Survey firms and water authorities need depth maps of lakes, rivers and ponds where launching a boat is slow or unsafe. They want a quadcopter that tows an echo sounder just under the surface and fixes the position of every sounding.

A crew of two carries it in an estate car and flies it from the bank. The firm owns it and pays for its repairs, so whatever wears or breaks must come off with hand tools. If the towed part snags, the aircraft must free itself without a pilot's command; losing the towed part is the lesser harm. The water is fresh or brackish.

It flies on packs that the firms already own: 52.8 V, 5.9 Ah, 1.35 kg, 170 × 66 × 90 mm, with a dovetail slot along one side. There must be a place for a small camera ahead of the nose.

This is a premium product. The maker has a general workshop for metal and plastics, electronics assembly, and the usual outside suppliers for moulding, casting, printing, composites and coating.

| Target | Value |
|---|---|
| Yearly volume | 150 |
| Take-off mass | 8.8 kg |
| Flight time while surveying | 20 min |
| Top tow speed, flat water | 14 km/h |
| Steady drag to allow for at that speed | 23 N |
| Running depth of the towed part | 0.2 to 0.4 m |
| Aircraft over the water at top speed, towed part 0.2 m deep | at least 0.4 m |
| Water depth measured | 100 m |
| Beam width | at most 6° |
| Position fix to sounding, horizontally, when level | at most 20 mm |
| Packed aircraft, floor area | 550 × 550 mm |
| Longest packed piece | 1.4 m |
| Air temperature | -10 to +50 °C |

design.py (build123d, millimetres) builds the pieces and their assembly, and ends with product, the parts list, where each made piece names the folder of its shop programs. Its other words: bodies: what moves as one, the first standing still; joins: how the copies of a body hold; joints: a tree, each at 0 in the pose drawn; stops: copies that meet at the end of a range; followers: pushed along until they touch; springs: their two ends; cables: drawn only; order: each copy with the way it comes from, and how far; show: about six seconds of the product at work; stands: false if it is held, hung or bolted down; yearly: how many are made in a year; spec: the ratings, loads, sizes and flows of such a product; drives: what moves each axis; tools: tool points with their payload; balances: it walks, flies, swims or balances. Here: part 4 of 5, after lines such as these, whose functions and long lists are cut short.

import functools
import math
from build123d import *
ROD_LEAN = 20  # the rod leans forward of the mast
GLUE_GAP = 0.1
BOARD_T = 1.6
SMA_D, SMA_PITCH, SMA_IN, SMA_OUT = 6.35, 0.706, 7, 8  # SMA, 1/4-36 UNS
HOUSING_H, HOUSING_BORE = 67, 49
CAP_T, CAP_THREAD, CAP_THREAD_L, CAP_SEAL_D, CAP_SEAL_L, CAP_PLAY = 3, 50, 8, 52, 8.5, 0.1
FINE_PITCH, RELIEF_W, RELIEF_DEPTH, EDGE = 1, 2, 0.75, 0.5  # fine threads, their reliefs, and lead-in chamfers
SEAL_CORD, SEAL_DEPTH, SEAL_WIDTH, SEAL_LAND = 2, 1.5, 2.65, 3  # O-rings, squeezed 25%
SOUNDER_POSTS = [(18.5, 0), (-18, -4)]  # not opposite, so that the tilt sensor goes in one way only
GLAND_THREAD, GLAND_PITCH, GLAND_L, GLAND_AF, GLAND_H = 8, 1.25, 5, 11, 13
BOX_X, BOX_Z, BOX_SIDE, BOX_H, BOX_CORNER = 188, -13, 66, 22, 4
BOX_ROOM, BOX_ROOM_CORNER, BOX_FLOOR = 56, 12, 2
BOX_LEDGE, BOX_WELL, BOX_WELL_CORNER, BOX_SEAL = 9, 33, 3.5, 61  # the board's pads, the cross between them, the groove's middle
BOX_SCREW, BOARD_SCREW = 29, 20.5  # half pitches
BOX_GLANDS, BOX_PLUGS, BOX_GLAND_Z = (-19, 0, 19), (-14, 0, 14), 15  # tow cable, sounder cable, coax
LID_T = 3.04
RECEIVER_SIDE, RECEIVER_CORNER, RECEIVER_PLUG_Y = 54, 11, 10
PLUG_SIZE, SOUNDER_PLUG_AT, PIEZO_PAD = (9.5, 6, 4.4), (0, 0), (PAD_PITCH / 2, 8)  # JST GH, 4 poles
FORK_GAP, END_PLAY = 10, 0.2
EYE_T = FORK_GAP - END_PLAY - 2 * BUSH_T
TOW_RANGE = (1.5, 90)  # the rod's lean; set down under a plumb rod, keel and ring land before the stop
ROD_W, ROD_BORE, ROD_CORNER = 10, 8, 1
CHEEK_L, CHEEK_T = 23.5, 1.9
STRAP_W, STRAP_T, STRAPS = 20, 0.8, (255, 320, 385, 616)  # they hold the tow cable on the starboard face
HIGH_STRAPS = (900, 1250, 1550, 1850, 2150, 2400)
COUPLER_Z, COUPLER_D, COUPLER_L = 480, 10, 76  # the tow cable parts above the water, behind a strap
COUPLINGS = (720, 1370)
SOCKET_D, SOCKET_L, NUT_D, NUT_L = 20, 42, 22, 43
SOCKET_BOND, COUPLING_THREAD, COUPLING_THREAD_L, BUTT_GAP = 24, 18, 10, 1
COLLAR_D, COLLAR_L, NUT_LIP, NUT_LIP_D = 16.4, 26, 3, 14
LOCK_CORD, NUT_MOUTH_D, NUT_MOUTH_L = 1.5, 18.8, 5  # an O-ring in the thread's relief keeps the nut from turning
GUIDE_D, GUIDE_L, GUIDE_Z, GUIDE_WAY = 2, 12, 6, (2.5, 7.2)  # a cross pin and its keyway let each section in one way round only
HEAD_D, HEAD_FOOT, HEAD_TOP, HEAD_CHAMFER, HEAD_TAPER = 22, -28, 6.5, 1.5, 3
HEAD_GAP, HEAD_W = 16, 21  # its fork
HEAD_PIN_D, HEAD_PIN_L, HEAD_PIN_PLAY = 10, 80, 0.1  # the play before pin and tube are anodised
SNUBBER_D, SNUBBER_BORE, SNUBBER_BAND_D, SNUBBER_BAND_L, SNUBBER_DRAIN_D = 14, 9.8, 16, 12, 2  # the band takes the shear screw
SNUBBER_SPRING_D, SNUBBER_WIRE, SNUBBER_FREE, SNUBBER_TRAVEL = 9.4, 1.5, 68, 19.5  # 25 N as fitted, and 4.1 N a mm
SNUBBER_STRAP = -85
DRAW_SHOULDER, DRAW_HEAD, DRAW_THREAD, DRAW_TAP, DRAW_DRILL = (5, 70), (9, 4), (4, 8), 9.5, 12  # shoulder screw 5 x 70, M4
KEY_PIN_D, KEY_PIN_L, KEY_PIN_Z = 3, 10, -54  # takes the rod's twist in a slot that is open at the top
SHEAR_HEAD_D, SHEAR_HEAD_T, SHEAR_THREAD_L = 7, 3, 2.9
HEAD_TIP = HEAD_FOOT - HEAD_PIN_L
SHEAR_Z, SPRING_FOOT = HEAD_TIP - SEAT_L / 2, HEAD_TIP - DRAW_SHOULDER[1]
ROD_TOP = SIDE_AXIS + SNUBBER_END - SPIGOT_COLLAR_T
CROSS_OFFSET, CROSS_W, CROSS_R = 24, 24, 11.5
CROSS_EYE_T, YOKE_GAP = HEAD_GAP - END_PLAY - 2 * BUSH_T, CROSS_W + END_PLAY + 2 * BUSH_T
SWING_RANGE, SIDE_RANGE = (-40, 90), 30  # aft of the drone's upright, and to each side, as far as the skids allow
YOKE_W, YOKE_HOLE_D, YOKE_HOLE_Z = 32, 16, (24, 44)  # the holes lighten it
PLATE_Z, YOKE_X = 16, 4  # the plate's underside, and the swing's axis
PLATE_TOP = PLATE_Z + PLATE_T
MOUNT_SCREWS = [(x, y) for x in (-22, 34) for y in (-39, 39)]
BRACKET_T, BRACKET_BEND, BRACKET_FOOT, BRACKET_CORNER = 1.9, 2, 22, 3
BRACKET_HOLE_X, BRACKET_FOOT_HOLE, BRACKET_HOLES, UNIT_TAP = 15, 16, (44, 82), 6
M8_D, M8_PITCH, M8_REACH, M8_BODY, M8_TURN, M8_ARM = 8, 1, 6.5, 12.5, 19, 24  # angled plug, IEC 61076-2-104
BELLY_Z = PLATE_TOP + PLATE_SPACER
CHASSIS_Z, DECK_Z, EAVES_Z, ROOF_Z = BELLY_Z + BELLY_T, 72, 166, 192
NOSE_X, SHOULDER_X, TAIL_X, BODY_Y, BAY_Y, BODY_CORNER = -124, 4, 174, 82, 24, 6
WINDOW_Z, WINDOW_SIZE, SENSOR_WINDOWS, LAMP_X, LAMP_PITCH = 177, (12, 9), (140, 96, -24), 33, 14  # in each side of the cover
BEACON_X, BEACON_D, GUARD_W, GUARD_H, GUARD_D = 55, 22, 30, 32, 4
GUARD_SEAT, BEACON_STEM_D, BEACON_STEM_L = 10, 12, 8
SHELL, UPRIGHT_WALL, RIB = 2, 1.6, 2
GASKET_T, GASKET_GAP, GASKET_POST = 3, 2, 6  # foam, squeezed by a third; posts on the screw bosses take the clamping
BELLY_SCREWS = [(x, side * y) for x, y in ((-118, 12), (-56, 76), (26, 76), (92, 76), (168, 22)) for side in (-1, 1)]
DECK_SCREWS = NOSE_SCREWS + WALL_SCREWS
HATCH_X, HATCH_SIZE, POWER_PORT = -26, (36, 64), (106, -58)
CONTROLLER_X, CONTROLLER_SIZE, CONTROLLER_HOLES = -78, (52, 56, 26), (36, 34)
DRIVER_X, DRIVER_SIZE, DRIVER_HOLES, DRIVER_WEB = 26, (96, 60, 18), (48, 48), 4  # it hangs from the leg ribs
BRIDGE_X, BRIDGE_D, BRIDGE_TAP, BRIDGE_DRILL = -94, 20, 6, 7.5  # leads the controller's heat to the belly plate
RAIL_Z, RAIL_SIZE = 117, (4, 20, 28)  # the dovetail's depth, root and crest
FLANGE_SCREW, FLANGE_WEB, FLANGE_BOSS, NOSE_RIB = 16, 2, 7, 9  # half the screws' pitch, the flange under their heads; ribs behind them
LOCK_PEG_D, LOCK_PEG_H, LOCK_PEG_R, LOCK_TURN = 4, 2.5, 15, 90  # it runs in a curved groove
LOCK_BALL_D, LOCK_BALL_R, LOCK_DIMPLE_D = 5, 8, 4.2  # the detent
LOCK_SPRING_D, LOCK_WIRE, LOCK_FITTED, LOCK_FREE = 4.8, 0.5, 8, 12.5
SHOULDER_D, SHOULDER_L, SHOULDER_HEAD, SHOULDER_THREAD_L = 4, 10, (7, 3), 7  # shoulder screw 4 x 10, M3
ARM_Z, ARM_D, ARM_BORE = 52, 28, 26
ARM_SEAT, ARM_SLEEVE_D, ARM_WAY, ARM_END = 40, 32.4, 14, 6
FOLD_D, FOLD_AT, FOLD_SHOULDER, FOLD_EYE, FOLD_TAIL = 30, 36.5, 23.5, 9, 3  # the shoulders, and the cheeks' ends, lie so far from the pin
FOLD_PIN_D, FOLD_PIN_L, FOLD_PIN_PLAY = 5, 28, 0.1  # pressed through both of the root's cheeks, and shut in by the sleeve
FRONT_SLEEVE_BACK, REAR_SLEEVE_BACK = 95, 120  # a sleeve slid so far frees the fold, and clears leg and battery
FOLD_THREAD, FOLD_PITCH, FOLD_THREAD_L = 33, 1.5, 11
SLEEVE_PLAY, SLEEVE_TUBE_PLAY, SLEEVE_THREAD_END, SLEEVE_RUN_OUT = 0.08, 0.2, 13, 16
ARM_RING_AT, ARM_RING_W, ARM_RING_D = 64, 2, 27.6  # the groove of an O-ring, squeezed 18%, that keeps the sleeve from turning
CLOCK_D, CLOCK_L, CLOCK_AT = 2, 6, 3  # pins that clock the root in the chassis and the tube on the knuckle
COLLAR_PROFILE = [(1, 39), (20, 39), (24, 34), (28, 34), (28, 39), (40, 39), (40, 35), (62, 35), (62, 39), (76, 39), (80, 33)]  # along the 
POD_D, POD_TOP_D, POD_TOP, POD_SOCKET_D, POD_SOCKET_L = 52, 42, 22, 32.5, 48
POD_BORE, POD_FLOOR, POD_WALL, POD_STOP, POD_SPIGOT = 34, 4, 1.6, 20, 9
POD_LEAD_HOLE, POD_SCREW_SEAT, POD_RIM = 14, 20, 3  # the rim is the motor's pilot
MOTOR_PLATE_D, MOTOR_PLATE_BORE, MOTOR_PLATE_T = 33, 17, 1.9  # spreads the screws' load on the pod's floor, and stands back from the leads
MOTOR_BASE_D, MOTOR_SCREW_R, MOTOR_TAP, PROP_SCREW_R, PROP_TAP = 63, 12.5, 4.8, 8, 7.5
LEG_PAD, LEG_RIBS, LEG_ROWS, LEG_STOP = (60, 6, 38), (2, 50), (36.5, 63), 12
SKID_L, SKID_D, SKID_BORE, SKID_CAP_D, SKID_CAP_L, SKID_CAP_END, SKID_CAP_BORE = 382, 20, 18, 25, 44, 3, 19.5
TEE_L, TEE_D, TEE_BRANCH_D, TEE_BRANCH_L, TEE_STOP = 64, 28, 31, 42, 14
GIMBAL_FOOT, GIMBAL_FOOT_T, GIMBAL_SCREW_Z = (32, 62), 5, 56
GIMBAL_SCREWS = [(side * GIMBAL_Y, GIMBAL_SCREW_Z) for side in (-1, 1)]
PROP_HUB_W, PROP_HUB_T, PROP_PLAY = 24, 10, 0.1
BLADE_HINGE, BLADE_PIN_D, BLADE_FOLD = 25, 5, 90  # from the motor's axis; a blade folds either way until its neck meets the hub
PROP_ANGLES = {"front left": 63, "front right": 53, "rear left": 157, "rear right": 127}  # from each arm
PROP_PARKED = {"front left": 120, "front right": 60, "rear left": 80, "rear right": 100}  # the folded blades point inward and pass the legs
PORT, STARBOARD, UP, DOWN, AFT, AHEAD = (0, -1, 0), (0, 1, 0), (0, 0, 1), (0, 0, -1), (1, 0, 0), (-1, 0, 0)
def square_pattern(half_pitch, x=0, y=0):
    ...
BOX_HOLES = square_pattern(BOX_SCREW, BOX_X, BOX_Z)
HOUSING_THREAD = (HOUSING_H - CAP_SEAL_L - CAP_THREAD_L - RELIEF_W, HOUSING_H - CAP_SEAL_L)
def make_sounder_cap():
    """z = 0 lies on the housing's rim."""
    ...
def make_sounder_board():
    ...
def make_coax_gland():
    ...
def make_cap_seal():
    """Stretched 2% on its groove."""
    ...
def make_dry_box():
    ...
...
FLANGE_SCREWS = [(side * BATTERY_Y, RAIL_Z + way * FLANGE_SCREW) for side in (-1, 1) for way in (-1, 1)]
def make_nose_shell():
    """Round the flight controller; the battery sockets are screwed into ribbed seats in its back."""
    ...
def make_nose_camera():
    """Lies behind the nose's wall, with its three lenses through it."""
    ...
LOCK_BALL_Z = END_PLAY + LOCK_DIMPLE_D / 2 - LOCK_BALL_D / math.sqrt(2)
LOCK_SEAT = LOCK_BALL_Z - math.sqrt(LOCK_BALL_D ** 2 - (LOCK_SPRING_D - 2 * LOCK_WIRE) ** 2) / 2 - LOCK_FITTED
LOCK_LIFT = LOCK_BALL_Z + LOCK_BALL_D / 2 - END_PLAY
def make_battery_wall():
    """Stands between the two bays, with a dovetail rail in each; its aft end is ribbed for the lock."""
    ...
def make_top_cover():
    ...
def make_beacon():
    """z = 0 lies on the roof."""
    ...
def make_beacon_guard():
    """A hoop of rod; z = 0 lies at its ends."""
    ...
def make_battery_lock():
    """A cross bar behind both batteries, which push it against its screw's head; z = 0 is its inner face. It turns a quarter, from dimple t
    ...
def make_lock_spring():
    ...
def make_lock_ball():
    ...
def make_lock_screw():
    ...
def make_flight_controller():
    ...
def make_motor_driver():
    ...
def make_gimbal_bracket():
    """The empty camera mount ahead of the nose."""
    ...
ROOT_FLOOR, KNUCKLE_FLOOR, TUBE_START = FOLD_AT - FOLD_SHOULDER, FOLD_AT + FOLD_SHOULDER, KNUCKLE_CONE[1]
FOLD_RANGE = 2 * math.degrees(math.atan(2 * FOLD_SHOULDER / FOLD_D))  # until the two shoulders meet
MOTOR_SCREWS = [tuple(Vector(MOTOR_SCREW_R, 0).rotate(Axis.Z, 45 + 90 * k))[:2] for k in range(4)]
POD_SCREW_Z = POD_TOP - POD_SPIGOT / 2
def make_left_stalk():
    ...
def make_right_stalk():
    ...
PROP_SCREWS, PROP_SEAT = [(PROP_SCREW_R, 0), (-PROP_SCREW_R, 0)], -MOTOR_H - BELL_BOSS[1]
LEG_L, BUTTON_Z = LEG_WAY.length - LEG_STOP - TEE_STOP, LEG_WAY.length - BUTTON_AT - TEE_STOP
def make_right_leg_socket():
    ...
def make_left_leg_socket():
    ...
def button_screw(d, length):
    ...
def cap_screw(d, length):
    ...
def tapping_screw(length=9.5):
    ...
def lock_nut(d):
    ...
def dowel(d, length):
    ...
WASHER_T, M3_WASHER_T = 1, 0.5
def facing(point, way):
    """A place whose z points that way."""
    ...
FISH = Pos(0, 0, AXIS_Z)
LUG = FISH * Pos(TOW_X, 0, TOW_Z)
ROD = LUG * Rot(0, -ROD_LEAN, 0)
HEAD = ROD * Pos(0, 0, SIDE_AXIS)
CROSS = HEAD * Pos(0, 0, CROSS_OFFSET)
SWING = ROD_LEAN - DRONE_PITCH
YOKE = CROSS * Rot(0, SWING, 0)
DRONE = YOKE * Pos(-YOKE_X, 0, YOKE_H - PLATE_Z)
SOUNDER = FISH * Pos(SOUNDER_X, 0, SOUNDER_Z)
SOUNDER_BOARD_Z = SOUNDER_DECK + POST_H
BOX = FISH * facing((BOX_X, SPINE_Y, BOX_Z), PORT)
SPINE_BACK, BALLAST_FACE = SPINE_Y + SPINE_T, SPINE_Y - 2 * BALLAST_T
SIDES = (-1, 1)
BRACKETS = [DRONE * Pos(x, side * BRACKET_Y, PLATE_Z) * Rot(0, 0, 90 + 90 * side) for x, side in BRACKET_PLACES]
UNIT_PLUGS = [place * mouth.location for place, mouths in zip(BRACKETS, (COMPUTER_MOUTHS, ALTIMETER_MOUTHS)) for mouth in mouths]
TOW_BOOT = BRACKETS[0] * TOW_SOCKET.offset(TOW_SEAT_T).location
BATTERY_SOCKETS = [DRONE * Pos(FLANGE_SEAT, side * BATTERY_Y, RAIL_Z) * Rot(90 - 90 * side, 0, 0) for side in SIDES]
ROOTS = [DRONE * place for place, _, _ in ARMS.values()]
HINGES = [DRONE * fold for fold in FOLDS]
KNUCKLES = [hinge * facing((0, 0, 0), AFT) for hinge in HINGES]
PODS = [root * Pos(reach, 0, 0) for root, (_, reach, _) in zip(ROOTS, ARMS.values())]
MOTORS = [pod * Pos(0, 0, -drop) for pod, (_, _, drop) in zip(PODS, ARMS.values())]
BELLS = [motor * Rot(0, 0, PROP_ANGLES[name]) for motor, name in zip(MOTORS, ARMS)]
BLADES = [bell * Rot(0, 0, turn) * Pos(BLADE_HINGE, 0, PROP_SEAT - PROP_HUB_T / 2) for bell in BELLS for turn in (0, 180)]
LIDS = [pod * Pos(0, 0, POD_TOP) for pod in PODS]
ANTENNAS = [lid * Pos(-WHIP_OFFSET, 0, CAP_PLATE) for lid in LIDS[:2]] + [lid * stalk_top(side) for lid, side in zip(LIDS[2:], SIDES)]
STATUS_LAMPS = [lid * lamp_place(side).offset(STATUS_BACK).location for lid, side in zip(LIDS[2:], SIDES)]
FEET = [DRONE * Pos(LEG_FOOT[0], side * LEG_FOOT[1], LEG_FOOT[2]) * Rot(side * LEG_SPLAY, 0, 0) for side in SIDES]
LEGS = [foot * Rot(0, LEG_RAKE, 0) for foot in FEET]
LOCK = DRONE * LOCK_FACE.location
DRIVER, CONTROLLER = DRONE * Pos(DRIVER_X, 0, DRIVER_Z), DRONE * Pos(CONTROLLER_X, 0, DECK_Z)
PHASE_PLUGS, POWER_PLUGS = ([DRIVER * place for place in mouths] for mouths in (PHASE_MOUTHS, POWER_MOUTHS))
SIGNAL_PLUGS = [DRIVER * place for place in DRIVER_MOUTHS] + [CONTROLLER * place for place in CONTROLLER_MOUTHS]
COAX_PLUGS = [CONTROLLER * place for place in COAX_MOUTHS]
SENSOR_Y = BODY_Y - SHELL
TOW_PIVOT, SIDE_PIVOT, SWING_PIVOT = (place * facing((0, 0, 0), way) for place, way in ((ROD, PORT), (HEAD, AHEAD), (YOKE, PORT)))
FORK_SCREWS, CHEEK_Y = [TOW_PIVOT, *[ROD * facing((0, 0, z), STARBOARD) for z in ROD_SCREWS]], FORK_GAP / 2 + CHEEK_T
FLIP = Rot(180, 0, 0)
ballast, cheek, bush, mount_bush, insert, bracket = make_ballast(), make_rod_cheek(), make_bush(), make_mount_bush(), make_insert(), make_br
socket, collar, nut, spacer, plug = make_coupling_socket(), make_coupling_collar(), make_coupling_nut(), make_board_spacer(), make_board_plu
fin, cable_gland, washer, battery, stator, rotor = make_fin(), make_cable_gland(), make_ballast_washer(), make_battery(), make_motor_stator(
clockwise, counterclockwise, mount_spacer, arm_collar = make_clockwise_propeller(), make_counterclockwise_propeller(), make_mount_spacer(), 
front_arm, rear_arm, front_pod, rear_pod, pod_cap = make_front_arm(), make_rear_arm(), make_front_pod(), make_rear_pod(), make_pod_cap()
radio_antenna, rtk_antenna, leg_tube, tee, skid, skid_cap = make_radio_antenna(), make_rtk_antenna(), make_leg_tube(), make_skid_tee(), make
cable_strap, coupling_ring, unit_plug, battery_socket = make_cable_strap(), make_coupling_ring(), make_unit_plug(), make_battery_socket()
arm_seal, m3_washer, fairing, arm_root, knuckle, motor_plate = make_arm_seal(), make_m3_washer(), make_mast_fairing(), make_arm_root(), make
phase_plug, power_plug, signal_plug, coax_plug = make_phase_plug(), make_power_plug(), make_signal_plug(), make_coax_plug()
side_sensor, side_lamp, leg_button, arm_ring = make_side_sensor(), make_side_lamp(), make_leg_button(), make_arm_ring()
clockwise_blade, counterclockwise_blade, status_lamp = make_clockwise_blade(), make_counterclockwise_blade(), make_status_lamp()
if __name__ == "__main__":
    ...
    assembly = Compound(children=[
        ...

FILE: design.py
        SOUNDER * Pos(0, 0, SOUNDER_BOARD_Z) * make_sounder_board(),  # Sounder board-1
        *[SOUNDER * Pos(x, y, SOUNDER_BOARD_Z + BOARD_T) * cap_screw(3, 16) for x, y in SOUNDER_POSTS],  # Sounder screw
        SOUNDER * Pos(0, 0, HOUSING_H) * make_sounder_cap(),  # Sounder cap-1
        SOUNDER * Pos(0, 0, HOUSING_H - SEAL_LAND - SEAL_WIDTH / 2) * make_cap_seal(),  # Cap seal-1
        BOX * make_dry_box(),  # Dry box-1
        BOX * Pos(0, 0, BOX_LEDGE) * make_receiver_board(),  # Receiver board-1
        *[BOX * Pos(x, y, BOX_LEDGE + BOARD_T) * button_screw(2.5, 6) for x, y in square_pattern(BOARD_SCREW)],  # Board screw
        *[BOX * Pos(x, RECEIVER_PLUG_Y, BOX_LEDGE + BOARD_T) * plug for x in BOX_PLUGS[:2]],  # Board plug
        SOUNDER * Pos(*SOUNDER_PLUG_AT, SOUNDER_BOARD_Z + BOARD_T) * plug,  # Board plug-3
        *[BOX * facing((x, BOX_SIDE / 2, BOX_GLAND_Z), (0, 1, 0)) * cable_gland for x in BOX_GLANDS[:2]],  # Cable gland
        SOUNDER * Pos(0, 0, HOUSING_H + CAP_T) * cable_gland,  # Cable gland-3
        BOX * facing((BOX_GLANDS[2], BOX_SIDE / 2, BOX_GLAND_Z), (0, 1, 0)) * make_coax_gland(),  # Coax gland-1
        BOX * Pos(0, 0, BOX_H - SEAL_DEPTH / 2) * make_lid_seal(),  # Lid seal-1
        BOX * Pos(0, 0, BOX_H) * make_box_lid(),  # Box lid-1
        *[BOX * Pos(x, y, BOX_H + LID_T) * button_screw(3, 10) for x, y in square_pattern(BOX_SCREW)],  # Lid screw
        *[FISH * facing((x, SPINE_BACK, z), STARBOARD) * button_screw(3, 10) for x, z in BOX_HOLES],  # Box screw
        TOW_PIVOT * make_pivot_sleeve(),  # Pivot sleeve-1
        *[TOW_PIVOT * turn * Pos(0, 0, EYE_T / 2) * bush for turn in (Location(), FLIP)],  # Bush
        *[place * Pos(0, 0, CHEEK_Y) * button_screw(3, 20) for place in FORK_SCREWS],  # Fork screw
        *[place * FLIP * Pos(0, 0, CHEEK_Y) * lock_nut(3) for place in FORK_SCREWS],  # Fork nut
        *[ROD * facing((0, y, 0), PORT) * cheek for y in (-FORK_GAP / 2, FORK_GAP / 2 + CHEEK_T)],  # Rod cheek
        ROD * make_rod_plug(),  # Rod plug-1
        ROD * make_lower_rod(),  # Lower rod-1
        ROD * make_middle_rod(),  # Middle rod-1
        ROD * make_upper_rod(),  # Upper rod-1
        *[ROD * facing((-ROD_W / 2, 0, start + GUIDE_Z), AFT) * dowel(GUIDE_D, GUIDE_L) for start, _ in ROD_SPANS[1:]],  # Guide pin
        *[ROD * Pos(0, 0, z) * cable_strap for z in STRAPS + HIGH_STRAPS],  # Cable strap
        ROD * Pos(0, (ROD_W + COUPLER_D) / 2, COUPLER_Z) * make_cable_coupler(),  # Cable coupler-1
        ROD * Pos(0, 0, COUPLER_Z) * make_coupler_strap(),  # Coupler strap-1
        *[ROD * Pos(0, 0, z) * socket for z in COUPLINGS],  # Coupling socket
        *[ROD * Pos(0, 0, z + SOCKET_GROOVE + RELIEF_W / 2) * coupling_ring for z in COUPLINGS],  # Coupling ring
        *[ROD * Pos(0, 0, z + SOCKET_L) * collar for z in COUPLINGS],  # Coupling collar
        *[ROD * Pos(0, 0, z + SOCKET_L + COLLAR_L + NUT_LIP - NUT_L) * nut for z in COUPLINGS],  # Coupling nut
        ROD * Pos(0, 0, ROD_TOP) * make_rod_spigot(),  # Rod spigot-1
        HEAD * make_snubber_tube(),  # Snubber tube-1
        HEAD * Pos(0, 0, SNUBBER_STRAP) * make_snubber_strap(),  # Snubber strap-1
        HEAD * facing((SNUBBER_BAND_D / 2, 0, SHEAR_Z), AFT) * make_shear_screw(),  # Shear screw-1
        HEAD * Pos(0, 0, SHEAR_Z) * make_snubber_seat(),  # Snubber seat-1
        HEAD * Pos(0, 0, SPRING_FOOT) * make_snubber_spring(),  # Snubber spring-1
        HEAD * facing((0, 0, HEAD_TIP), DOWN) * make_draw_screw(),  # Draw screw-1
        HEAD * facing((-SNUBBER_D / 2, 0, KEY_PIN_Z), AFT) * dowel(KEY_PIN_D, KEY_PIN_L),  # Key pin-1
        HEAD * make_rod_head(),  # Rod head-1
        SIDE_PIVOT * make_side_sleeve(),  # Side sleeve-1
        SWING_PIVOT * make_swing_sleeve(),  # Swing sleeve-1
        *[pivot * turn * Pos(0, 0, eye / 2) * mount_bush for pivot, eye in ((SIDE_PIVOT, CROSS_EYE_T), (SWING_PIVOT, CROSS_W)) for turn in (Location(), FLIP)],  # Mount bush
        SIDE_PIVOT * Pos(0, 0, HEAD_W / 2) * button_screw(4, 30),  # Side screw-1
        SWING_PIVOT * Pos(0, 0, YOKE_W / 2) * button_screw(4, 40),  # Swing screw-1
        *[pivot * FLIP * Pos(0, 0, fork / 2) * lock_nut(4) for pivot, fork in ((SIDE_PIVOT, HEAD_W), (SWING_PIVOT, YOKE_W))],  # Hinge nut
        CROSS * make_cross_block(),  # Cross block-1
        YOKE * make_yoke(),  # Yoke-1
        DRONE * Pos(0, 0, PLATE_Z) * make_mount_plate(),  # Mount plate-1
        *[DRONE * Pos(x, y, PLATE_TOP) * button_screw(4, 10) for x, y in YOKE_SCREWS],  # Yoke screw
        *[place * bracket for place in BRACKETS],  # Bracket
        *[DRONE * Pos(x, y, PLATE_TOP) * button_screw(3, 10) for x, y in BRACKET_SCREWS],  # Bracket screw
        *[DRONE * facing((x, y, PLATE_Z - BRACKET_T), DOWN) * lock_nut(3) for x, y in BRACKET_SCREWS],  # Bracket nut
        BRACKETS[0] * make_computer(),  # Computer-1
        BRACKETS[1] * make_altimeter(),  # Altimeter-1
        *[place * facing((x, BRACKET_T, z), STARBOARD) * button_screw(3, 6) for place in BRACKETS for x, z in UNIT_HOLES],  # Unit screw
        BRACKETS[0] * TOW_SOCKET.location * make_tow_seat(),  # Tow seat-1
        TOW_BOOT * make_tow_plug(),  # Tow plug-1
        *[place * unit_plug for place in UNIT_PLUGS],  # Unit plug
        *[DRONE * Pos(x, y, PLATE_TOP) * mount_spacer for x, y in MOUNT_SCREWS],  # Mount spacer
        *[DRONE * facing((x, y, PLATE_Z), DOWN) * button_screw(3, 20) for x, y in MOUNT_SCREWS],  # Mount screw
        DRONE * make_chassis(),  # Chassis-1
        *[DRONE * facing((x, y, CHASSIS_Z), DOWN) * insert for x, y in MOUNT_SCREWS],  # Mount insert
        *[DRONE * facing(at, (0, side, 0)) * insert for at, side in LEG_INSERTS],  # Leg insert
        DRONE * Pos(0, 0, BELLY_Z) * make_belly_plate(),  # Belly plate-1
        DRONE * Pos(0, 0, CHASSIS_Z) * make_belly_gasket(),  # Belly gasket-1
        *[DRONE * facing((x, y, BELLY_Z), DOWN) * tapping_screw() for x, y in BELLY_SCREWS],  # Belly screw
        DRONE * Pos(*POWER_PORT, BELLY_Z) * make_grommet(),  # Grommet-1
        DRIVER * make_motor_driver(),  # Motor driver-1
        *[DRONE * facing((x, y, DRIVER_TOP - DRIVER_WEB), DOWN) * tapping_screw(13) for x, y in DRIVER_SCREWS],  # Driver screw
        DRONE * Pos(DRIVER_X, 0, CHASSIS_Z) * make_driver_pad(),  # Driver pad-1
        DRONE * Pos(BRIDGE_X, 0, CHASSIS_Z) * make_heat_bridge(),  # Heat bridge-1
        DRONE * Pos(BRIDGE_X, 0, CHASSIS_Z + BRIDGE_H) * make_bridge_pad(),  # Bridge pad-1
        DRONE * facing((BRIDGE_X, 0, BELLY_Z), DOWN) * m3_washer,  # Bridge washer-1
        DRONE * facing((BRIDGE_X, 0, BELLY_Z - M3_WASHER_T), DOWN) * button_screw(3, 6),  # Bridge screw-1
        CONTROLLER * make_flight_controller(),  # Flight controller-1
        *[place * phase_plug for place in PHASE_PLUGS],  # Phase plug
        *[place * power_plug for place in POWER_PLUGS],  # Power plug
        *[place * signal_plug for place in SIGNAL_PLUGS],  # Signal plug
        *[place * coax_plug for place in COAX_PLUGS],  # Coax plug
        *[DRONE * facing((x, y, DECK_Z - SHELL), DOWN) * button_screw(3, 6) for x, y in hole_grid(CONTROLLER_X, CONTROLLER_HOLES)],  # Controller screw
        DRONE * Pos(0, 0, DECK_Z) * make_deck_gasket(),  # Deck gasket-1
        DRONE * make_nose_shell(),  # Nose shell-1
        DRONE * make_nose_camera(),  # Nose camera-1
        *[place * battery_socket for place in BATTERY_SOCKETS],  # Battery socket
        *[DRONE * facing((FLANGE_SEAT + FLANGE_WEB, y, z), AFT) * tapping_screw() for y, z in FLANGE_SCREWS],  # Socket screw
        DRONE * Pos(0, 0, EAVES_Z - GASKET_T) * make_nose_gasket(),  # Nose gasket-1
        DRONE * make_battery_wall(),  # Battery wall-1
        *[DRONE * facing((x, y, DECK_Z - SHELL), DOWN) * tapping_screw() for x, y in DECK_SCREWS],  # Deck screw
        DRONE * make_top_cover(),  # Top cover-1
        *[DRONE * facing((x, side * SENSOR_Y, WINDOW_Z), (0, side, 0)) * side_sensor for side in SIDES for x in SENSOR_WINDOWS],  # Side sensor
        *[DRONE * facing((LAMP_X, side * SENSOR_Y, WINDOW_Z), (0, side, 0)) * side_lamp for side in SIDES],  # Side lamp
        DRONE * Pos(BEACON_X, 0, ROOF_Z) * make_beacon(),  # Beacon-1
        DRONE * Pos(BEACON_X, 0, ROOF_Z - GUARD_SEAT) * make_beacon_guard(),  # Beacon guard-1
        *[DRONE * Pos(x, y, EAVES_Z + SHELL) * tapping_screw() for x, y in DECK_SCREWS],  # Cover screw
        *[DRONE * Pos(SHOULDER_X, side * BAY_Y, RAIL_Z) * Rot(90 - 90 * side, 0, 0) * battery for side in SIDES],  # Battery
        LOCK * insert,  # Lock insert-1
        LOCK * Pos(0, 0, END_PLAY) * make_battery_lock(),  # Battery lock-1

        LOCK * Pos(0, -LOCK_BALL_R, LOCK_SEAT) * make_lock_spring(),  # Lock spring-1
        LOCK * Pos(0, -LOCK_BALL_R, LOCK_BALL_Z) * make_lock_ball(),  # Lock ball-1
        LOCK * make_lock_screw(),  # Lock screw-1
        DRONE * make_gimbal_bracket(),  # Gimbal bracket-1
        *[DRONE * facing((NOSE_X - GIMBAL_FOOT_T, y, z), AHEAD) * tapping_screw(13) for y, z in GIMBAL_SCREWS],  # Gimbal screw
        DRONE * make_left_leg_socket(),  # Left leg socket-1
        DRONE * make_right_leg_socket(),  # Right leg socket-1
        *[DRONE * facing(at, (0, side, 0)) * Pos(0, 0, LEG_PAD[1]) * m3_washer for at, side in LEG_INSERTS],  # Leg washer
        *[DRONE * facing(at, (0, side, 0)) * Pos(0, 0, LEG_PAD[1] + M3_WASHER_T) * button_screw(3, 12) for at, side in LEG_INSERTS],  # Leg screw
        *[leg * Pos(0, 0, TEE_STOP) * leg_tube for leg in LEGS],  # Leg tube
        *[leg * Pos(0, 0, TEE_STOP + BUTTON_Z) * leg_button for leg in LEGS],  # Leg button
        *[foot * tee for foot in FEET],  # Skid tee
        *[foot * facing((-SKID_L / 2, 0, 0), AFT) * skid for foot in FEET],  # Skid
        *[foot * facing((way * SKID_L / 2, 0, 0), (way, 0, 0)) * skid_cap for foot in FEET for way in SIDES],  # Skid cap
        *[place * arm_root for place in KNUCKLES],  # Arm root
        *[place * knuckle for place in KNUCKLES],  # Arm knuckle
        *[place * Pos(0, 0, ARM_RING_AT) * arm_ring for place in KNUCKLES],  # Arm ring
        *[hinge * Pos(FOLD_AT, 0, -FOLD_PIN_L / 2) * dowel(FOLD_PIN_D, FOLD_PIN_L) for hinge in HINGES],  # Fold pin
        *[hinge * Pos(x, 0, tip - CLOCK_L) * dowel(CLOCK_D, CLOCK_L) for x, tip in ((-CLOCK_AT, CLOCK_TIP), (TUBE_START + CLOCK_AT, ARM_D / 2 - GLUE_GAP)) for hinge in HINGES],  # Clock pin
        *[root * facing((TUBE_START, 0, 0), AFT) * front_arm for root in ROOTS[:2]],  # Front arm
        *[root * facing((TUBE_START, 0, 0), AFT) * rear_arm for root in ROOTS[2:]],  # Rear arm
        *[root * facing((0, 0, 0), AFT) * arm_collar for root in ROOTS],  # Arm collar
        *[root * Pos(-ARM_SEAT, 0, 0) * arm_seal for root in ROOTS],  # Arm seal
        *[pod * front_pod for pod in PODS[:2]],  # Front pod
        *[pod * rear_pod for pod in PODS[2:]],  # Rear pod
        *[lid * pod_cap for lid in LIDS[:2]],  # Pod cap
        LIDS[2] * make_left_stalk(),  # Left stalk-1
        LIDS[3] * make_right_stalk(),  # Right stalk-1
        *[place * status_lamp for place in STATUS_LAMPS],  # Status lamp
        *[pod * facing((POD_SCREW_SEAT, 0, POD_SCREW_Z), AFT) * tapping_screw() for pod in PODS],  # Pod screw
        *[place * radio_antenna for place in ANTENNAS[:2]],  # Radio antenna
        *[place * rtk_antenna for place in ANTENNAS[2:]],  # RTK antenna
        *[motor * stator for motor in MOTORS],  # Motor stator
        *[motor * Pos(0, 0, POD_FLOOR) * motor_plate for motor in MOTORS],  # Motor plate
        *[motor * Pos(x, y, POD_FLOOR + MOTOR_PLATE_T) * cap_screw(3, 10) for motor in MOTORS for x, y in MOTOR_SCREWS],  # Motor screw
        *[bell * rotor for bell in BELLS],  # Motor rotor
        *[bell * Pos(0, 0, PROP_SEAT) * clockwise for bell in BELLS[::3]],  # Clockwise propeller
        *[bell * Pos(0, 0, PROP_SEAT) * counterclockwise for bell in BELLS[1:3]],  # Counterclockwise propeller
        *[place * clockwise_blade for place in BLADES[:2] + BLADES[6:]],  # Clockwise blade
        *[place * counterclockwise_blade for place in BLADES[2:6]],  # Counterclockwise blade
        *[bell * facing((x, y, PROP_SEAT - PROP_HUB_T), DOWN) * cap_screw(3, 16) for bell in BELLS for x, y in PROP_SCREWS],  # Propeller screw
    ])


# ================================================================ product
def spot(place, *point):
    """A point of a place, in the product's frame."""
    return [round(v, 3) for v in (place * Pos(*point)).position]


def heading(place, way):
    """A direction of a place, in the product's frame."""
    return [round(v, 6) for v in (place * Pos(*way)).position - place.position]


def copies(name, *numbers):
    return [f"{name}-{n}" for n in numbers or (1,)]


def several(name, count):
    return copies(name, *range(1, count + 1))


def thread(male, d, pitch, start, end):
    return {"male": male, "d": d, "pitch": pitch, "from": [round(v, 3) for v in start], "to": [round(v, 3) for v in end]}


def made(name, material, finish, *threads):
    return {name: {"folder": name.lower().replace(" ", "_"), "material": material, "finish": finish, **({"threads": list(threads)} if threads else {})}}


def bought(name, what, material, finish, grams, *threads):
    return {name: {"bought": what, "material": material, "finish": finish, "grams": grams, **({"threads": list(threads)} if threads else {})}}


def stainless(name, size):
    return {name: {"bought": size, "material": "stainless steel 316", "finish": "stainless steel"}}


ALUMINIUM, SHEET_ALUMINIUM, STEEL, ACETAL = "aluminium 6061-T6", "aluminium 5052-H32", "stainless steel 316", "acetal (POM)"
WHITE, GREEN, BLACK, SILVER = "#ececec paint", "#62b32b paint", "#1c1d20 anodised aluminium", "#e8e8e8 anodised aluminium"
SLATE, CARBON, MOTOR = "#565b63 paint", "carbon fibre", "brushless outrunner motor 6009, 52.8 V, 130 rpm/V, 900 W, with its bearings and magnets"
GREY, DARK = "#85898e anodised aluminium", "#44484e anodised aluminium"
PROPELLER = "folding propeller 21 x 10, {}, with its aluminium hub and two blades on friction hinges"
BUOYANCY = "two-part closed-cell polyurethane buoyancy foam, 64 kg/m3"
GLAND_THREADS = thread(True, GLAND_THREAD, GLAND_PITCH, (0, 0, 0), (0, 0, -GLAND_L))
M8_THREADS = thread(True, M8_D, M8_PITCH, (0, 0, 0), (0, 0, -M8_REACH))
UNIT_THREADS = [thread(False, 3, 0.5, (x, 0, z), (x, -UNIT_TAP, z)) for x, z in UNIT_HOLES]


def socket_threads(mouths):
    return [thread(False, M8_D, M8_PITCH, mouth.origin, mouth.offset(-M8_REACH - 1).origin) for mouth in mouths]


def upright_threads(places, start, end):
    return [thread(False, 3, 0.5, (x, y, start), (x, y, end)) for x, y in places]


pieces = {
    **made("Port hull", "PA12", WHITE), **made("Starboard hull", "PA12", WHITE), **made("Fin", "PA12", WHITE), **made("Mast fairing", "PA12", WHITE),
    **made("Tail root", "PA12", GREEN), **made("Boom", "PA12", GREEN), **made("Ring tail", "PA12", GREEN),
    **made("Spine", SHEET_ALUMINIUM, SILVER), **made("Ballast", STEEL, "dark grey paint"), **made("Keel weight", STEEL, "dark grey paint"),
    **made("Tow lug", STEEL, "stainless steel"),
    **made("Mast socket", ACETAL, "black plastic"), **made("Sounder clamp", ACETAL, "white plastic"), **made("Clamp liner", "rubber EPDM", "black rubber"),
    **made("Antenna adapter", "ASA", "white plastic"),
    **made("Sounder housing", ALUMINIUM, "dark grey anodised aluminium", thread(False, CAP_THREAD, FINE_PITCH, (0, 0, HOUSING_THREAD[1]), (0, 0, HOUSING_THREAD[0]))),
    **made("Sounder cap", ALUMINIUM, "dark grey anodised aluminium",
           thread(True, CAP_THREAD, FINE_PITCH, (0, 0, EDGE - CAP_SEAL_L - RELIEF_W), (0, 0, -CAP_SEAL_L - CAP_THREAD_L))),
    **made("Foam ring", "foam", "#d9c98a foam"), **made("Foam backing", "foam", "#d9c98a foam"),
    **made("Sounder board", "FR4", "green"), **made("Receiver board", "FR4", "green"),
    **made("Dry box", ALUMINIUM, "#2f5fa8 anodised aluminium"), **made("Box lid", SHEET_ALUMINIUM, "#2f5fa8 anodised aluminium"),
    **made("Pivot sleeve", STEEL, "stainless steel"), **made("Rod cheek", STEEL, "stainless steel"), **made("Rod plug", STEEL, "stainless steel"),
    **made("Coupling socket", ALUMINIUM, SILVER, thread(True, COUPLING_THREAD, FINE_PITCH, (0, 0, SOCKET_L - COUPLING_THREAD_L), (0, 0, SOCKET_L))),
    **made("Coupling collar", ALUMINIUM, SILVER),
    **made("Coupling nut", ALUMINIUM, SILVER, thread(False, COUPLING_THREAD, FINE_PITCH, (0, 0, NUT_MOUTH_L), (0, 0, NUT_THREAD_L))),
    **made("Rod spigot", ALUMINIUM, DARK),
    **made("Rod head", ALUMINIUM, SILVER, thread(False, DRAW_THREAD[0], 0.7, (0, 0, HEAD_TIP), (0, 0, HEAD_TIP + DRAW_TAP))),
    **made("Shear screw", "brass C360", "brass", thread(True, 3, 0.5, (0, 0, -SHEAR_RELIEF_W), (0, 0, -SHEAR_THREAD_L))),
    **made("Cross block", ALUMINIUM, SILVER), **made("Yoke", ALUMINIUM, GREY),
    **made("Mount plate", SHEET_ALUMINIUM, BLACK), **made("Bracket", SHEET_ALUMINIUM, BLACK),
    **made("Chassis", "PA12", SLATE), **made("Nose shell", "PA12", SLATE), **made("Battery wall", "PA12", SLATE), **made("Top cover", "PA12", SLATE),
    **made("Belly plate", SHEET_ALUMINIUM, BLACK), **made("Beacon guard", SHEET_ALUMINIUM, BLACK),
    **made("Belly gasket", "foam", "#1d1d1d foam"), **made("Nose gasket", "foam", "#1d1d1d foam"), **made("Deck gasket", "foam", "#1d1d1d foam"),
    **made("Battery lock", "PA12", SLATE), **made("Gimbal bracket", "PA12", SLATE), **made("Lock spring", "stainless steel 304", "stainless steel"),
    **made("Arm root", ALUMINIUM, BLACK, thread(True, FOLD_THREAD, FOLD_PITCH, (0, 0, 0), (0, 0, FOLD_THREAD_L))), **made("Arm knuckle", ALUMINIUM, BLACK),
    **made("Arm collar", ALUMINIUM, DARK, thread(False, FOLD_THREAD, FOLD_PITCH, (0, 0, COLLAR_PROFILE[0][0]), (0, 0, SLEEVE_THREAD_END))),
    **made("Motor plate", SHEET_ALUMINIUM, BLACK), **made("Heat bridge", ALUMINIUM, "aluminium"),
    **made("Front pod", "PA12", SLATE), **made("Rear pod", "PA12", SLATE), **made("Pod cap", "PA12", SLATE),
    **made("Left stalk", "PA12", SLATE), **made("Right stalk", "PA12", SLATE),
    **made("Left leg socket", "PA12", SLATE), **made("Right leg socket", "PA12", SLATE), **made("Skid tee", "PA12", SLATE),
    **made("Side sleeve", STEEL, "stainless steel"), **made("Swing sleeve", STEEL, "stainless steel"),
    **made("Snubber tube", ALUMINIUM, DARK, thread(False, 3, 0.5, (SNUBBER_BAND_D / 2, 0, SHEAR_Z), (HEAD_PIN_D / 2, 0, SHEAR_Z))),
    **made("Snubber seat", STEEL, "stainless steel"), **made("Snubber spring", "stainless steel 304", "stainless steel"),
    **{name: {"bought": "INSERT M3x6", "finish": "brass"} for name in ("Insert", "Mount insert", "Leg insert", "Lock insert")},
    **{name: {"bought": "TAPPING 2.9x9.5", "finish": "blackened steel", "material": STEEL} for name in ("Belly screw", "Deck screw", "Cover screw", "Pod screw", "Socket screw")},
    **{name: {"bought": "TAPPING 2.9x13", "finish": "blackened steel", "material": STEEL} for name in ("Gimbal screw", "Driver screw")},
    "Bridge washer": {"bought": "NYLON M3"},
    **stainless("Key pin", "ISO2338 3x10"), **stainless("Guide pin", "ISO2338 2x12"), **stainless("Fold pin", "ISO2338 5x28"), **stainless("Clock pin", "ISO2338 2x6"),
    **bought("Lock screw", "shoulder screw 4 x 10, M3, 12.9", "alloy steel 12.9", "blackened steel", 2.1, thread(True, 3, 0.5, (0, 0, -1.5), (0, 0, -SHOULDER_THREAD_L))),
    **bought("Draw screw", "stainless shoulder screw 5 x 70, M4", STEEL, "stainless steel", 13.5, thread(True, DRAW_THREAD[0], 0.7, (0, 0, -2), (0, 0, -DRAW_THREAD[1]))),
    **stainless("Lock ball", "BALL 5"),
    # Machine screws without a lock nut are set with a removable threadlocker, the shear screw too.
    # In the towfish and its rod, every steel screw and face that lies on aluminium is bedded in a barium chromate jointing compound.
    **stainless("Bridge screw", "ISO7380 M3x6"), **stainless("Controller screw", "ISO7380 M3x6"), **stainless("Leg washer", "ISO7089 M3"),
    **stainless("Leg screw", "ISO7380 M3x12"), **stainless("Motor screw", "ISO4762 M3x10"), **stainless("Propeller screw", "ISO4762 M3x16"),
    **stainless("Fin screw", "TAPPING 2.9x9.5"), **stainless("Hull screw", "ISO4762 M3x16"), **stainless("Sounder screw", "ISO4762 M3x16"), **stainless("Board screw", "ISO7380 M2.5x6"),
    **stainless("Ballast bolt", "ISO4762 M5x40"), **stainless("Ballast washer", "ISO7089 M5"),
    **stainless("Lug screw", "ISO7380 M4x10"), **stainless("Yoke screw", "ISO7380 M4x10"), **stainless("Clamp screw", "ISO7380 M4x25"),
    **stainless("Lid screw", "ISO7380 M3x10"), **stainless("Box screw", "ISO7380 M3x10"), **stainless("Bracket screw", "ISO7380 M3x10"),
    **stainless("Mount screw", "ISO7380 M3x20"), **stainless("Unit screw", "ISO7380 M3x6"), **stainless("Fork screw", "ISO7380 M3x20"),
    **stainless("Fork nut", "ISO10511 M3"), **stainless("Bracket nut", "ISO10511 M3"),
    **stainless("Side screw", "ISO7380 M4x30"), **stainless("Swing screw", "ISO7380 M4x40"), **stainless("Hinge nut", "ISO10511 M4"),
    **bought("Bush", "flanged plain bush 5 x 7 x 4, flange 11, acetal with PTFE, for use under water", ACETAL, "dark grey plastic", 0.2),
    **bought("Mount bush", "flanged plain bush 6 x 8 x 6, flange 12, plastic", "filled pa6 with solid lubricant", "dark grey plastic", 0.3),
    **bought("Board spacer", "aluminium round spacer M3 x 10, plain, outside 6", "aluminium", "aluminium", 0.55),
    **bought("Boom core", "carbon fibre tube 6 x 4", CARBON, "black plastic", 4.6),
    **bought("Mast tube", "carbon fibre tube 10 x 8", CARBON, "#2b2f30 plastic", 27),
    # Rod sections, arms and legs come cut, drilled and notched from the tube's supplier
    **bought("Lower rod", "square carbon fibre tube 10 x 10 x 1, 736 long", CARBON, "#3c3e40 plastic", 40),
    **bought("Middle rod", "square carbon fibre tube 10 x 10 x 1, 649 long", CARBON, "#3c3e40 plastic", 35),
    **bought("Upper rod", "square carbon fibre tube 10 x 10 x 1, 1058 long", CARBON, "#3c3e40 plastic", 57),
    **bought("Antenna", "helical GNSS antenna, dual band, active 3.3 V 0.1 W, SMA plug, IP67", "ASA", "white plastic", 55,
             thread(False, SMA_D, SMA_PITCH, (0, 0, 0), (0, 0, SMA_OUT + 1))),
    **bought("Antenna jack", "SMA bulkhead jack connector for RG178 coax", "brass", "gold", 4.5, thread(True, SMA_D, SMA_PITCH, (0, 0, 0), (0, 0, -SMA_IN)),
             thread(True, SMA_D, SMA_PITCH, (0, 0, 1), (0, 0, SMA_OUT))),
    **bought("Antenna seal", "ORING 13x1.5", "rubber EPDM", "black rubber", 0.1),
    **bought("Cap seal", "ORING 48x2", "rubber NBR", "black rubber", 0.6),
    **bought("Lid seal", "O-ring 68 x 2", "rubber NBR", "black rubber", 0.8),
    **bought("Coupling ring", "ORING 16x1.5", "rubber EPDM", "black rubber", 0.1),
    **bought("Arm ring", "ORING 27x1.5", "rubber NBR", "black rubber", 0.2),
    **bought("Snubber strap", "hook-and-loop cable strap, 20 wide, long", "fabric", "black fabric", 0.7),
    **bought("Cable strap", "hook-and-loop cable strap, 20 wide", "fabric", "black fabric", 0.5),
    **bought("Coupler strap", "hook-and-loop cable strap, 20 wide, long", "fabric", "black fabric", 0.7),
    **bought("Cable coupler", "moulded-on sensor plug and socket M8 x 1, straight, 4 pins, 30 V 3 A, IP68", "PA6", "black plastic", 10),
    **bought("Arm seal", "slit rubber sealing insert for a 14 mm bore, 6 long, with three holes of 2.4 and one of 1.8", "rubber EPDM", "black rubber", 1),
    **bought("Port float", BUOYANCY, "foam", "#d9c98a foam", 3.4), **bought("Starboard float", BUOYANCY, "foam", "#d9c98a foam", 4.4),
    **bought("Piezo disc", "piezo ceramic disc 40 x 4.9, hard PZT, 450 kHz, wrap-around electrode", "PZT ceramic", "#c9c2a6 plastic", 47),
    **bought("Thermistor", "NTC thermistor 10k 1%, epoxy bead 2.4 x 6, with two insulated nickel leads 75 long", "epoxy resin", "black plastic", 0.1),
    **bought("Acoustic window", "two-part polyurethane casting resin for transducers", "polyurethane resin", "#1d1d1d plastic", 3),
    **bought("Board plug", "JST GH connector, 4 poles, socket with latched plug, 50 V 1 A", "PA6", "#f2ecd8 plastic", 0.5),
    **bought("Cable gland", "polyamide cable gland M8 x 1.25, cable 3 to 5 mm, IP68, with its O-ring", "PA6", "black plastic", 1.3, GLAND_THREADS),
    **bought("Coax gland", "polyamide cable gland M8 x 1.25, cable 1.5 to 3 mm, IP68, with its O-ring", "PA6", "black plastic", 1.5, GLAND_THREADS),
    **bought("Computer", "onboard computer 24 V 6 W with fused 12 V 1 A output and RS-232, IP54", "aluminium", "#1b1c1e paint", 190, *UNIT_THREADS, *socket_threads([*COMPUTER_MOUTHS, TOW_SOCKET])),
    **bought("Altimeter", "radar altimeter 24 GHz, 12 V 1.5 W, IP67", "ABS", "#33383a plastic", 140, *UNIT_THREADS, *socket_threads(ALTIMETER_MOUTHS)),
    **bought("Tow seat", "magnetic breakaway connector, fixed half for an M8 socket, 4 pads, 30 V 3 A", "nickel-plated steel", "nickel", 7, M8_THREADS),
    **bought("Tow plug", "magnetic breakaway cable plug, angled, 4 pins, 30 V 3 A, its magnet holds 15 N", "neodymium magnet", "#e03a1e plastic", 9),
    **bought("Unit plug", "moulded-on sensor plug M8 x 1, angled, 4 pins, 30 V 3 A", "PA6", "black plastic", 6, M8_THREADS),
    **bought("Battery socket", "battery connector, keyed panel socket with screw flange, 2 poles 60 V 60 A and 6 data contacts", "PA6", "#e8c020 plastic", 10),
    **bought("Phase plug", "MR30 connector, keyed plug, 3 poles, 500 V 30 A", "PA6", "#e8c020 plastic", 1.6),
    **bought("Power plug", "XT60 connector, keyed plug, 2 poles, 500 V 60 A", "PA6", "#e8c020 plastic", 3.5),
    **bought("Signal plug", "JST PA connector, keyed and latched plug, 6 poles, 250 V 3 A", "PA6", "#f2ecd8 plastic", 0.5),
    **bought("Coax plug", "MMCX plug connector for RG178 coax", "brass", "gold", 0.8),
    **bought("Nose camera", "camera module 12 V 2 W, a pilot's camera and a stereo pair for obstacles", "PC", "#141517 plastic", 40),
    **bought("Side sensor", "infrared distance sensor 5 V 0.1 W, IP67", "PC", "#141517 plastic", 2.5),
    **bought("Side lamp", "LED position lamp, red, 12 V 0.3 W, IP67", "PC", "#b0182c plastic", 4),
    **bought("Status lamp", "LED status lamp, white, 3.3 V 0.1 W, IP67", "PC", "#f4f4f4 plastic", 1.5),
    **bought("Beacon", "LED anti-collision beacon, flashing, 12 V 0.5 W, IP67", "PC", "#d8dade plastic", 3),
    **bought("Driver pad", "self-adhesive thermal gap pad 90 x 54 x 1.3, 6 W/mK", "silicone", "#8fa6c4 rubber", 15),
    **bought("Bridge pad", "self-adhesive thermal gap pad 19 x 1.3, 6 W/mK", "silicone", "#8fa6c4 rubber", 1),
    "Leg button": {"bought": "double spring button clip for a 25 mm tube, 8 mm buttons", "material": "stainless spring steel 301", "finish": "stainless steel", "grams": 7, "flexible": True},
    **bought("Mount spacer", "aluminium round spacer M3 x 8, plain, outside 6", "aluminium", "aluminium", 0.44),
    "Grommet": {"bought": "rubber grommet for a 6 mm hole, 6 x 4, 1.5 mm panel", "material": "rubber", "finish": "black rubber", "grams": 0.23, "flexible": True},
    **bought("Front arm", "carbon fibre tube 28 x 26, 241 long", CARBON, "#4a4f56 plastic", 32),
    **bought("Rear arm", "carbon fibre tube 28 x 26, 194 long", CARBON, "#4a4f56 plastic", 26),
    **bought("Leg tube", "carbon fibre tube 25 x 23", CARBON, "#4a4f56 plastic", 32),
    **bought("Skid", "carbon fibre tube 20 x 18", CARBON, "#33363c plastic", 35),
    **bought("Skid cap", "rubber end cap for 20 mm tube", "rubber EPDM", "black rubber", 10),
    **bought("Battery", "lithium polymer flight battery 52.8 V 5935 mAh in a hard case, with protection board, thermistor, fuse and on-off switch", "PC", "#3d434b plastic", 1350),
    **bought("Flight controller", "flight controller 12 V 10 W with inertial sensors, RTK receiver and radio link", "aluminium", "#8a2020 anodised aluminium", 140,
             *upright_threads(hole_grid(0, CONTROLLER_HOLES), 0, UNIT_TAP)),
    **bought("Motor driver", "four-channel brushless speed controller 60 V 4 x 40 A with fused 24 V 4 A and 12 V 2 A outputs", "aluminium", BLACK, 230),
    **bought("Radio antenna", "stub antenna 2.4 and 5.8 GHz", "ASA", "#565b63 plastic", 18),
    **bought("RTK antenna", "helical GNSS antenna, dual band, active 3.3 V 0.1 W, with a tap on its feed for a lamp", "ASA", "#565b63 plastic", 30),
    **bought("Motor stator", MOTOR, "aluminium", "#3d434b paint", 150, *upright_threads(MOTOR_SCREWS, 0, -MOTOR_TAP)),
    **bought("Motor rotor", MOTOR, "aluminium", "#33363c paint", 98, *upright_threads(PROP_SCREWS, PROP_SEAT, PROP_SEAT + PROP_TAP)),
    **bought("Clockwise propeller", PROPELLER.format("clockwise"), "aluminium", GREY, 30),
    **bought("Counterclockwise propeller", PROPELLER.format("counterclockwise"), "aluminium", GREY, 30),
    **bought("Clockwise blade", PROPELLER.format("clockwise"), "PA6-GF30", "#1e2022 plastic", 30),
    **bought("Counterclockwise blade", PROPELLER.format("counterclockwise"), "PA6-GF30", "#1e2022 plastic", 30),
}

# One entry for each arm, in the order of ARMS.
ROTORS, ARM_BODIES, SLEEVES, FOLD_JOINTS = ([f"{name} {what}" for name in ARMS] for what in ("rotor", "arm", "sleeve", "fold"))
PROPELLERS = ["Clockwise propeller-1", "Counterclockwise propeller-1", "Counterclockwise propeller-2", "Clockwise propeller-2"]
# Two for each arm, in the order of BLADES.
BLADE_JOINTS, BLADE_COPIES = [f"{name} blade {n}" for name in ARMS for n in (1, 2)], [*copies("Clockwise blade", 1, 2), *several("Counterclockwise blade", 4), *copies("Clockwise blade", 3, 4)]
ARM_TUBES, ARM_PODS = several("Front arm", 2) + several("Rear arm", 2), several("Front pod", 2) + several("Rear pod", 2)
POD_LIDS, POD_ANTENNAS = several("Pod cap", 2) + ["Left stalk-1", "Right stalk-1"], several("Radio antenna", 2) + several("RTK antenna", 2)
POD_LAMPS = [[], [], ["Status lamp-1"], ["Status lamp-2"]]
LEG_SOCKETS = ["Left leg socket-1", "Right leg socket-1"]
TOWED = ["Port hull", "Starboard hull", "Port float", "Starboard float", "Tail root", "Boom", "Boom core", "Ring tail", "Spine", "Tow lug", "Mast socket", "Sounder clamp", "Clamp liner", "Mast tube",
         "Antenna adapter", "Antenna jack", "Antenna seal", "Antenna", "Sounder housing", "Thermistor", "Acoustic window", "Piezo disc", "Foam ring", "Foam backing",
         "Sounder board", "Sounder cap", "Cap seal", "Dry box", "Receiver board", "Coax gland", "Lid seal", "Box lid"]
TOWED_SETS = {"Fin": 2, "Fin screw": 2, "Mast fairing": 2, "Insert": 10, "Hull screw": 10, "Ballast": 2, "Ballast washer": 2, "Ballast bolt": 2, "Keel weight": 1, "Lug screw": 2, "Clamp screw": 4, "Board spacer": 2,
              "Sounder screw": 2, "Board screw": 4, "Board plug": 3, "Cable gland": 3, "Lid screw": 4, "Box screw": 4, "Bush": 2}
CABLE_STRAPS = several("Cable strap", len(STRAPS + HIGH_STRAPS))
bodies = {
    "drone": ["Chassis-1"],
    "cross": ["Cross block-1", *several("Mount bush", 4)],
    "head": ["Rod head-1", "Key pin-1", "Draw screw-1", "Side sleeve-1", "Side screw-1", "Hinge nut-1"],
    "rod": ["Snubber tube-1", "Shear screw-1", "Snubber seat-1", "Rod spigot-1", "Upper rod-1", "Middle rod-1", "Lower rod-1", "Rod plug-1", "Pivot sleeve-1",
            *[c for name in ("Rod cheek", "Coupling socket", "Coupling ring", "Coupling collar", "Coupling nut", "Guide pin") for c in several(name, 2)],
            *several("Fork screw", 3), *several("Fork nut", 3), "Cable coupler-1", "Coupler strap-1", "Snubber strap-1", *CABLE_STRAPS],
    "towfish": [f"{name}-1" for name in TOWED] + [c for name, count in TOWED_SETS.items() for c in several(name, count)],
    **{name: [f"Arm knuckle-{k}", f"Arm ring-{k}", f"Clock pin-{k + 4}", f"Motor stator-{k}", f"Motor plate-{k}", f"Pod screw-{k}", *copies("Motor screw", *range(4 * k - 3, 4 * k + 1)), *carried, *lamps]
       for k, (name, lamps, *carried) in enumerate(zip(ARM_BODIES, POD_LAMPS, ARM_TUBES, ARM_PODS, POD_LIDS, POD_ANTENNAS), 1)},
    **{name: [collar] for name, collar in zip(SLEEVES, several("Arm collar", 4))},
    "battery lock": ["Battery lock-1"], "lock ball": ["Lock ball-1"],
    **{name: [f"Motor rotor-{k}", propeller, *copies("Propeller screw", 2 * k - 1, 2 * k)] for k, (name, propeller) in enumerate(zip(ROTORS, PROPELLERS), 1)},
    **{name: [copy] for name, copy in zip(BLADE_JOINTS, BLADE_COPIES)},
}

joins = [
    # Inserts are melted in with a hot tip and hold by their knurl
    *[[c, "Port hull-1", "press"] for c in several("Insert", 10)],
    *[[f"{name}-1", "Boom core-1", "glue"] for name in ("Tail root", "Boom", "Ring tail")], ["Tail root-1", "Boom-1", "glue"], ["Ring tail-1", "Boom-1", "glue"],
    *[[c, "Mast tube-1", "glue"] for c in several("Mast fairing", 2)], ["Mast fairing-1", "Mast fairing-2", "glue"], ["Antenna adapter-1", "Mast tube-1", "glue"], ["Mast socket-1", "Mast tube-1", "clamp"],
    ["Clamp liner-1", "Sounder housing-1", "press"], ["Sounder clamp-1", "Clamp liner-1", "clamp"],
    ["Thermistor-1", "Sounder housing-1", "glue"],
    ["Foam backing-1", "Sounder housing-1", "glue"], ["Foam ring-1", "Foam backing-1", "glue"], ["Piezo disc-1", "Foam backing-1", "glue"],
    # Resin and foam are poured in place and bond as they set
    ["Acoustic window-1", "Sounder housing-1", "glue"], ["Acoustic window-1", "Piezo disc-1", "glue"],
    ["Port float-1", "Port hull-1", "glue"], ["Starboard float-1", "Starboard hull-1", "glue"],
    ["Board plug-1", "Receiver board-1", "solder"], ["Board plug-2", "Receiver board-1", "solder"], ["Board plug-3", "Sounder board-1", "solder"],
    *[[c, "Tow lug-1", "press"] for c in copies("Bush", 1, 2)], *[[c, "Cross block-1", "press"] for c in several("Mount bush", 4)],
    ["Rod plug-1", "Lower rod-1", "glue"], ["Coupling socket-1", "Lower rod-1", "glue"], ["Coupling collar-1", "Middle rod-1", "glue"],
    ["Coupling socket-2", "Middle rod-1", "glue"], ["Coupling collar-2", "Upper rod-1", "glue"], ["Rod spigot-1", "Upper rod-1", "glue"],
    ["Rod spigot-1", "Snubber tube-1", "glue"], ["Snubber strap-1", "Snubber tube-1", "tie"],
    ["Key pin-1", "Rod head-1", "press"], ["Guide pin-1", "Middle rod-1", "press"], ["Guide pin-2", "Upper rod-1", "press"],
    *[[c, tube, "tie"] for c, z in zip(CABLE_STRAPS, STRAPS + HIGH_STRAPS) for tube, (start, end) in zip(("Lower rod-1", "Middle rod-1", "Upper rod-1"), ROD_SPANS) if start < z < end],
    ["Coupler strap-1", "Lower rod-1", "tie"], ["Coupler strap-1", "Cable coupler-1", "tie"], ["Tow plug-1", "Tow seat-1", "magnet"],
    *[[c, "Chassis-1", "press"] for c in several("Mount insert", 4) + several("Leg insert", 8)], ["Lock insert-1", "Battery wall-1", "press"],
    ["Beacon guard-1", "Top cover-1", "glue"],
    ["Nose camera-1", "Nose shell-1", "glue"], *[[c, "Chassis-1", "press"] for c in several("Arm seal", 4)],
    *[[c, "Top cover-1", "glue"] for c in [*several("Side sensor", 6), *several("Side lamp", 2), "Beacon-1"]],
    ["Driver pad-1", "Belly plate-1", "glue"], ["Bridge pad-1", "Heat bridge-1", "glue"],
    # A plug holds by its contacts' grip, or by its latch
    *[[c, "Motor driver-1", "press"] for c in several("Phase plug", 4) + several("Power plug", 2) + several("Signal plug", 2)],
    *[[c, "Flight controller-1", "press"] for c in several("Coax plug", 4) + several("Signal plug", len(SIGNAL_PLUGS))[2:]],
    *[[c, "Chassis-1", "glue"] for c in several("Arm root", 4)],
    *[[c, f"Arm root-{k}", "press"] for k in range(1, 5) for c in (f"Fold pin-{k}", f"Clock pin-{k}")],
    *[[f"Clock pin-{k + 4}", f"Arm knuckle-{k}", "press"] for k in range(1, 5)],
    *[[tube, other, "glue"] for k, (tube, pod) in enumerate(zip(ARM_TUBES, ARM_PODS), 1) for other in (f"Arm knuckle-{k}", pod)],
    *[[c, lid, "glue"] for antenna, lamps, lid in zip(POD_ANTENNAS, POD_LAMPS, POD_LIDS) for c in (antenna, *lamps)],
    *[[f"{tube}-{k}", f"Skid tee-{k}", "glue"] for k in (1, 2) for tube in ("Leg tube", "Skid")],
    *[[f"Leg button-{k}", other, "snap"] for k, socket in enumerate(LEG_SOCKETS, 1) for other in (f"Leg tube-{k}", socket)],
    *[[cap, f"Skid-{k}", "press"] for k in (1, 2) for cap in copies("Skid cap", 2 * k - 1, 2 * k)],
]

# The towing gear has no drive: weight and drag set its three hinges. The upper stops bear 11 N m; the rod bends 1 deg for each N m against them.
# The carrier pulls 42 N more than its weight at rated torque and 158 N at the peak, so it can part the shear screw, even with the rod against a stop.
PARKED = {**{rotor: PROP_PARKED[name] - PROP_ANGLES[name] for rotor, name in zip(ROTORS, ARMS)}, **{name: -SIDES[k % 2] * BLADE_FOLD for k, name in enumerate(BLADE_JOINTS)}}

joints = [
    {"name": "swing", "type": "hinge", "on": "drone", "moves": "cross", "at": spot(CROSS, 0, 0, 0), "axis": PORT, "range": [a - SWING for a in SWING_RANGE], "holds_by": "load"},
    {"name": "side swing", "type": "hinge", "on": "cross", "moves": "head", "at": spot(HEAD, 0, 0, 0), "axis": heading(ROD, AFT), "range": [-SIDE_RANGE, SIDE_RANGE], "holds_by": "load"},
    {"name": "tow hinge", "type": "hinge", "on": "rod", "moves": "towfish", "at": spot(LUG, 0, 0, 0), "axis": STARBOARD, "range": [a - ROD_LEAN for a in TOW_RANGE], "holds_by": "load"},
    *[{"name": fold, "type": "hinge", "on": "drone", "moves": arm, "at": spot(hinge, FOLD_AT, 0, 0), "axis": heading(hinge, UP), "range": [0, FOLD_RANGE],
       "after": {f"{sleeve}.slide": FRONT_SLEEVE_BACK if fold.startswith("front") else REAR_SLEEVE_BACK, **PARKED}, "holds_by": [f"Arm collar-{k}", f"Arm root-{k}"]}
      for k, (fold, arm, sleeve, hinge) in enumerate(zip(FOLD_JOINTS, ARM_BODIES, SLEEVES, HINGES), 1)],
    *[{"name": sleeve, "type": "turn-slide", "on": arm, "moves": sleeve, "at": spot(root, TUBE_START, 0, 0), "axis": heading(root, AFT),
       "range": {"slide": [0, reach - POD_SOCKET_L - COLLAR_PROFILE[-1][0]], "turn": [-180, 180]}, "holds_by": [f"Arm collar-{k}", f"Arm ring-{k}"]}
      for k, (sleeve, arm, root, (_, reach, _)) in enumerate(zip(SLEEVES, ARM_BODIES, ROOTS, ARMS.values()), 1)],
    *[{"name": name, "type": "hinge", "on": arm, "moves": name, "at": spot(motor, 0, 0, 0), "axis": heading(DRONE, UP)} for name, arm, motor in zip(ROTORS, ARM_BODIES, MOTORS)],
    *[{"name": name, "type": "hinge", "on": ROTORS[k // 2], "moves": name, "at": spot(place, 0, 0, 0), "axis": heading(DRONE, UP), "range": [-BLADE_FOLD, BLADE_FOLD],
       "holds_by": [copy, PROPELLERS[k // 2]]} for k, (name, copy, place) in enumerate(zip(BLADE_JOINTS, BLADE_COPIES, BLADES))],
    # The snubber's travel ends where the shear screw parts, 5 mm before the spring is solid.
    {"name": "snubber", "type": "slide", "on": "head", "moves": "rod", "at": spot(HEAD, 0, 0, HEAD_FOOT), "axis": heading(ROD, DOWN), "range": [0, SNUBBER_TRAVEL], "holds_by": "load"},
    {"name": "battery lock", "type": "hinge", "on": "drone", "moves": "battery lock", "at": spot(LOCK, 0, 0, 0), "axis": heading(LOCK, UP), "range": [0, LOCK_TURN],
     "holds_by": ["Lock ball-1", "Battery lock-1"]},
    {"name": "lock ball", "type": "slide", "on": "drone", "moves": "lock ball", "at": spot(LOCK, 0, -LOCK_BALL_R, LOCK_BALL_Z), "axis": heading(LOCK, UP), "range": [-LOCK_LIFT, 0]},
]
followers = [{"joint": "lock ball", "between": ["Lock ball-1", "Battery lock-1"], "toward": 1}]
STOPPED = {"swing": ["Cross block-1", "Yoke-1"], "side swing": ["Rod head-1", "Cross block-1"], "tow hinge": ["Tow lug-1", "Rod plug-1"], "battery lock": ["Battery lock-1", "Battery wall-1"],
           **{fold: [f"Arm knuckle-{k}", f"Arm root-{k}"] for k, fold in enumerate(FOLD_JOINTS, 1)},
           **{name: [copy, PROPELLERS[k // 2]] for k, (name, copy) in enumerate(zip(BLADE_JOINTS, BLADE_COPIES))}}
stops = [*[{"joint": joint["name"], "at": end, "between": STOPPED[joint["name"]]} for joint in joints if joint["name"] in STOPPED for end in joint["range"]],
         {"joint": "snubber", "at": 0, "between": ["Snubber seat-1", "Rod head-1"]}]
springs = [{"copy": "Lock spring-1", "from": ["drone", spot(LOCK, 0, -LOCK_BALL_R, LOCK_SEAT)], "to": ["lock ball", spot(LOCK, 0, -LOCK_BALL_R, LOCK_SEAT + LOCK_FITTED)]},
           {"copy": "Snubber spring-1", "from": ["head", spot(HEAD, 0, 0, SPRING_FOOT)], "to": ["rod", spot(HEAD, 0, 0, SPRING_FOOT + SNUBBER_FITTED)]}]
# A rotor hovers at 2,900 rpm and 0.74 N m; at its peak torque the four lift 2.4 times the whole weight.
drives = [{"joint": name, "by": [f"Motor stator-{k}", f"Motor rotor-{k}"], "rated": 0.9, "peak": 1.8, "speed": 30000} for k, name in enumerate(ROTORS, 1)]


def run(body, place, *points):
    """Points of a cable on one body: each a point, or a point and its direction."""
    return [[body, spot(place, *p[0]), heading(place, p[1])] if len(p) == 2 else [body, spot(place, *p)] for p in points]


def box_entry(k, end_y, end_z):
    """Down through a gland of the dry box to the board."""
    x, down = BOX_GLANDS[k], (0, -1, 0)
    return run("towfish", BOX, ((x, BOX_SIDE / 2 + GLAND_H, BOX_GLAND_Z), down), ((x, BOX_ROOM / 2, BOX_GLAND_Z), down), ((BOX_PLUGS[k], end_y, end_z), down))
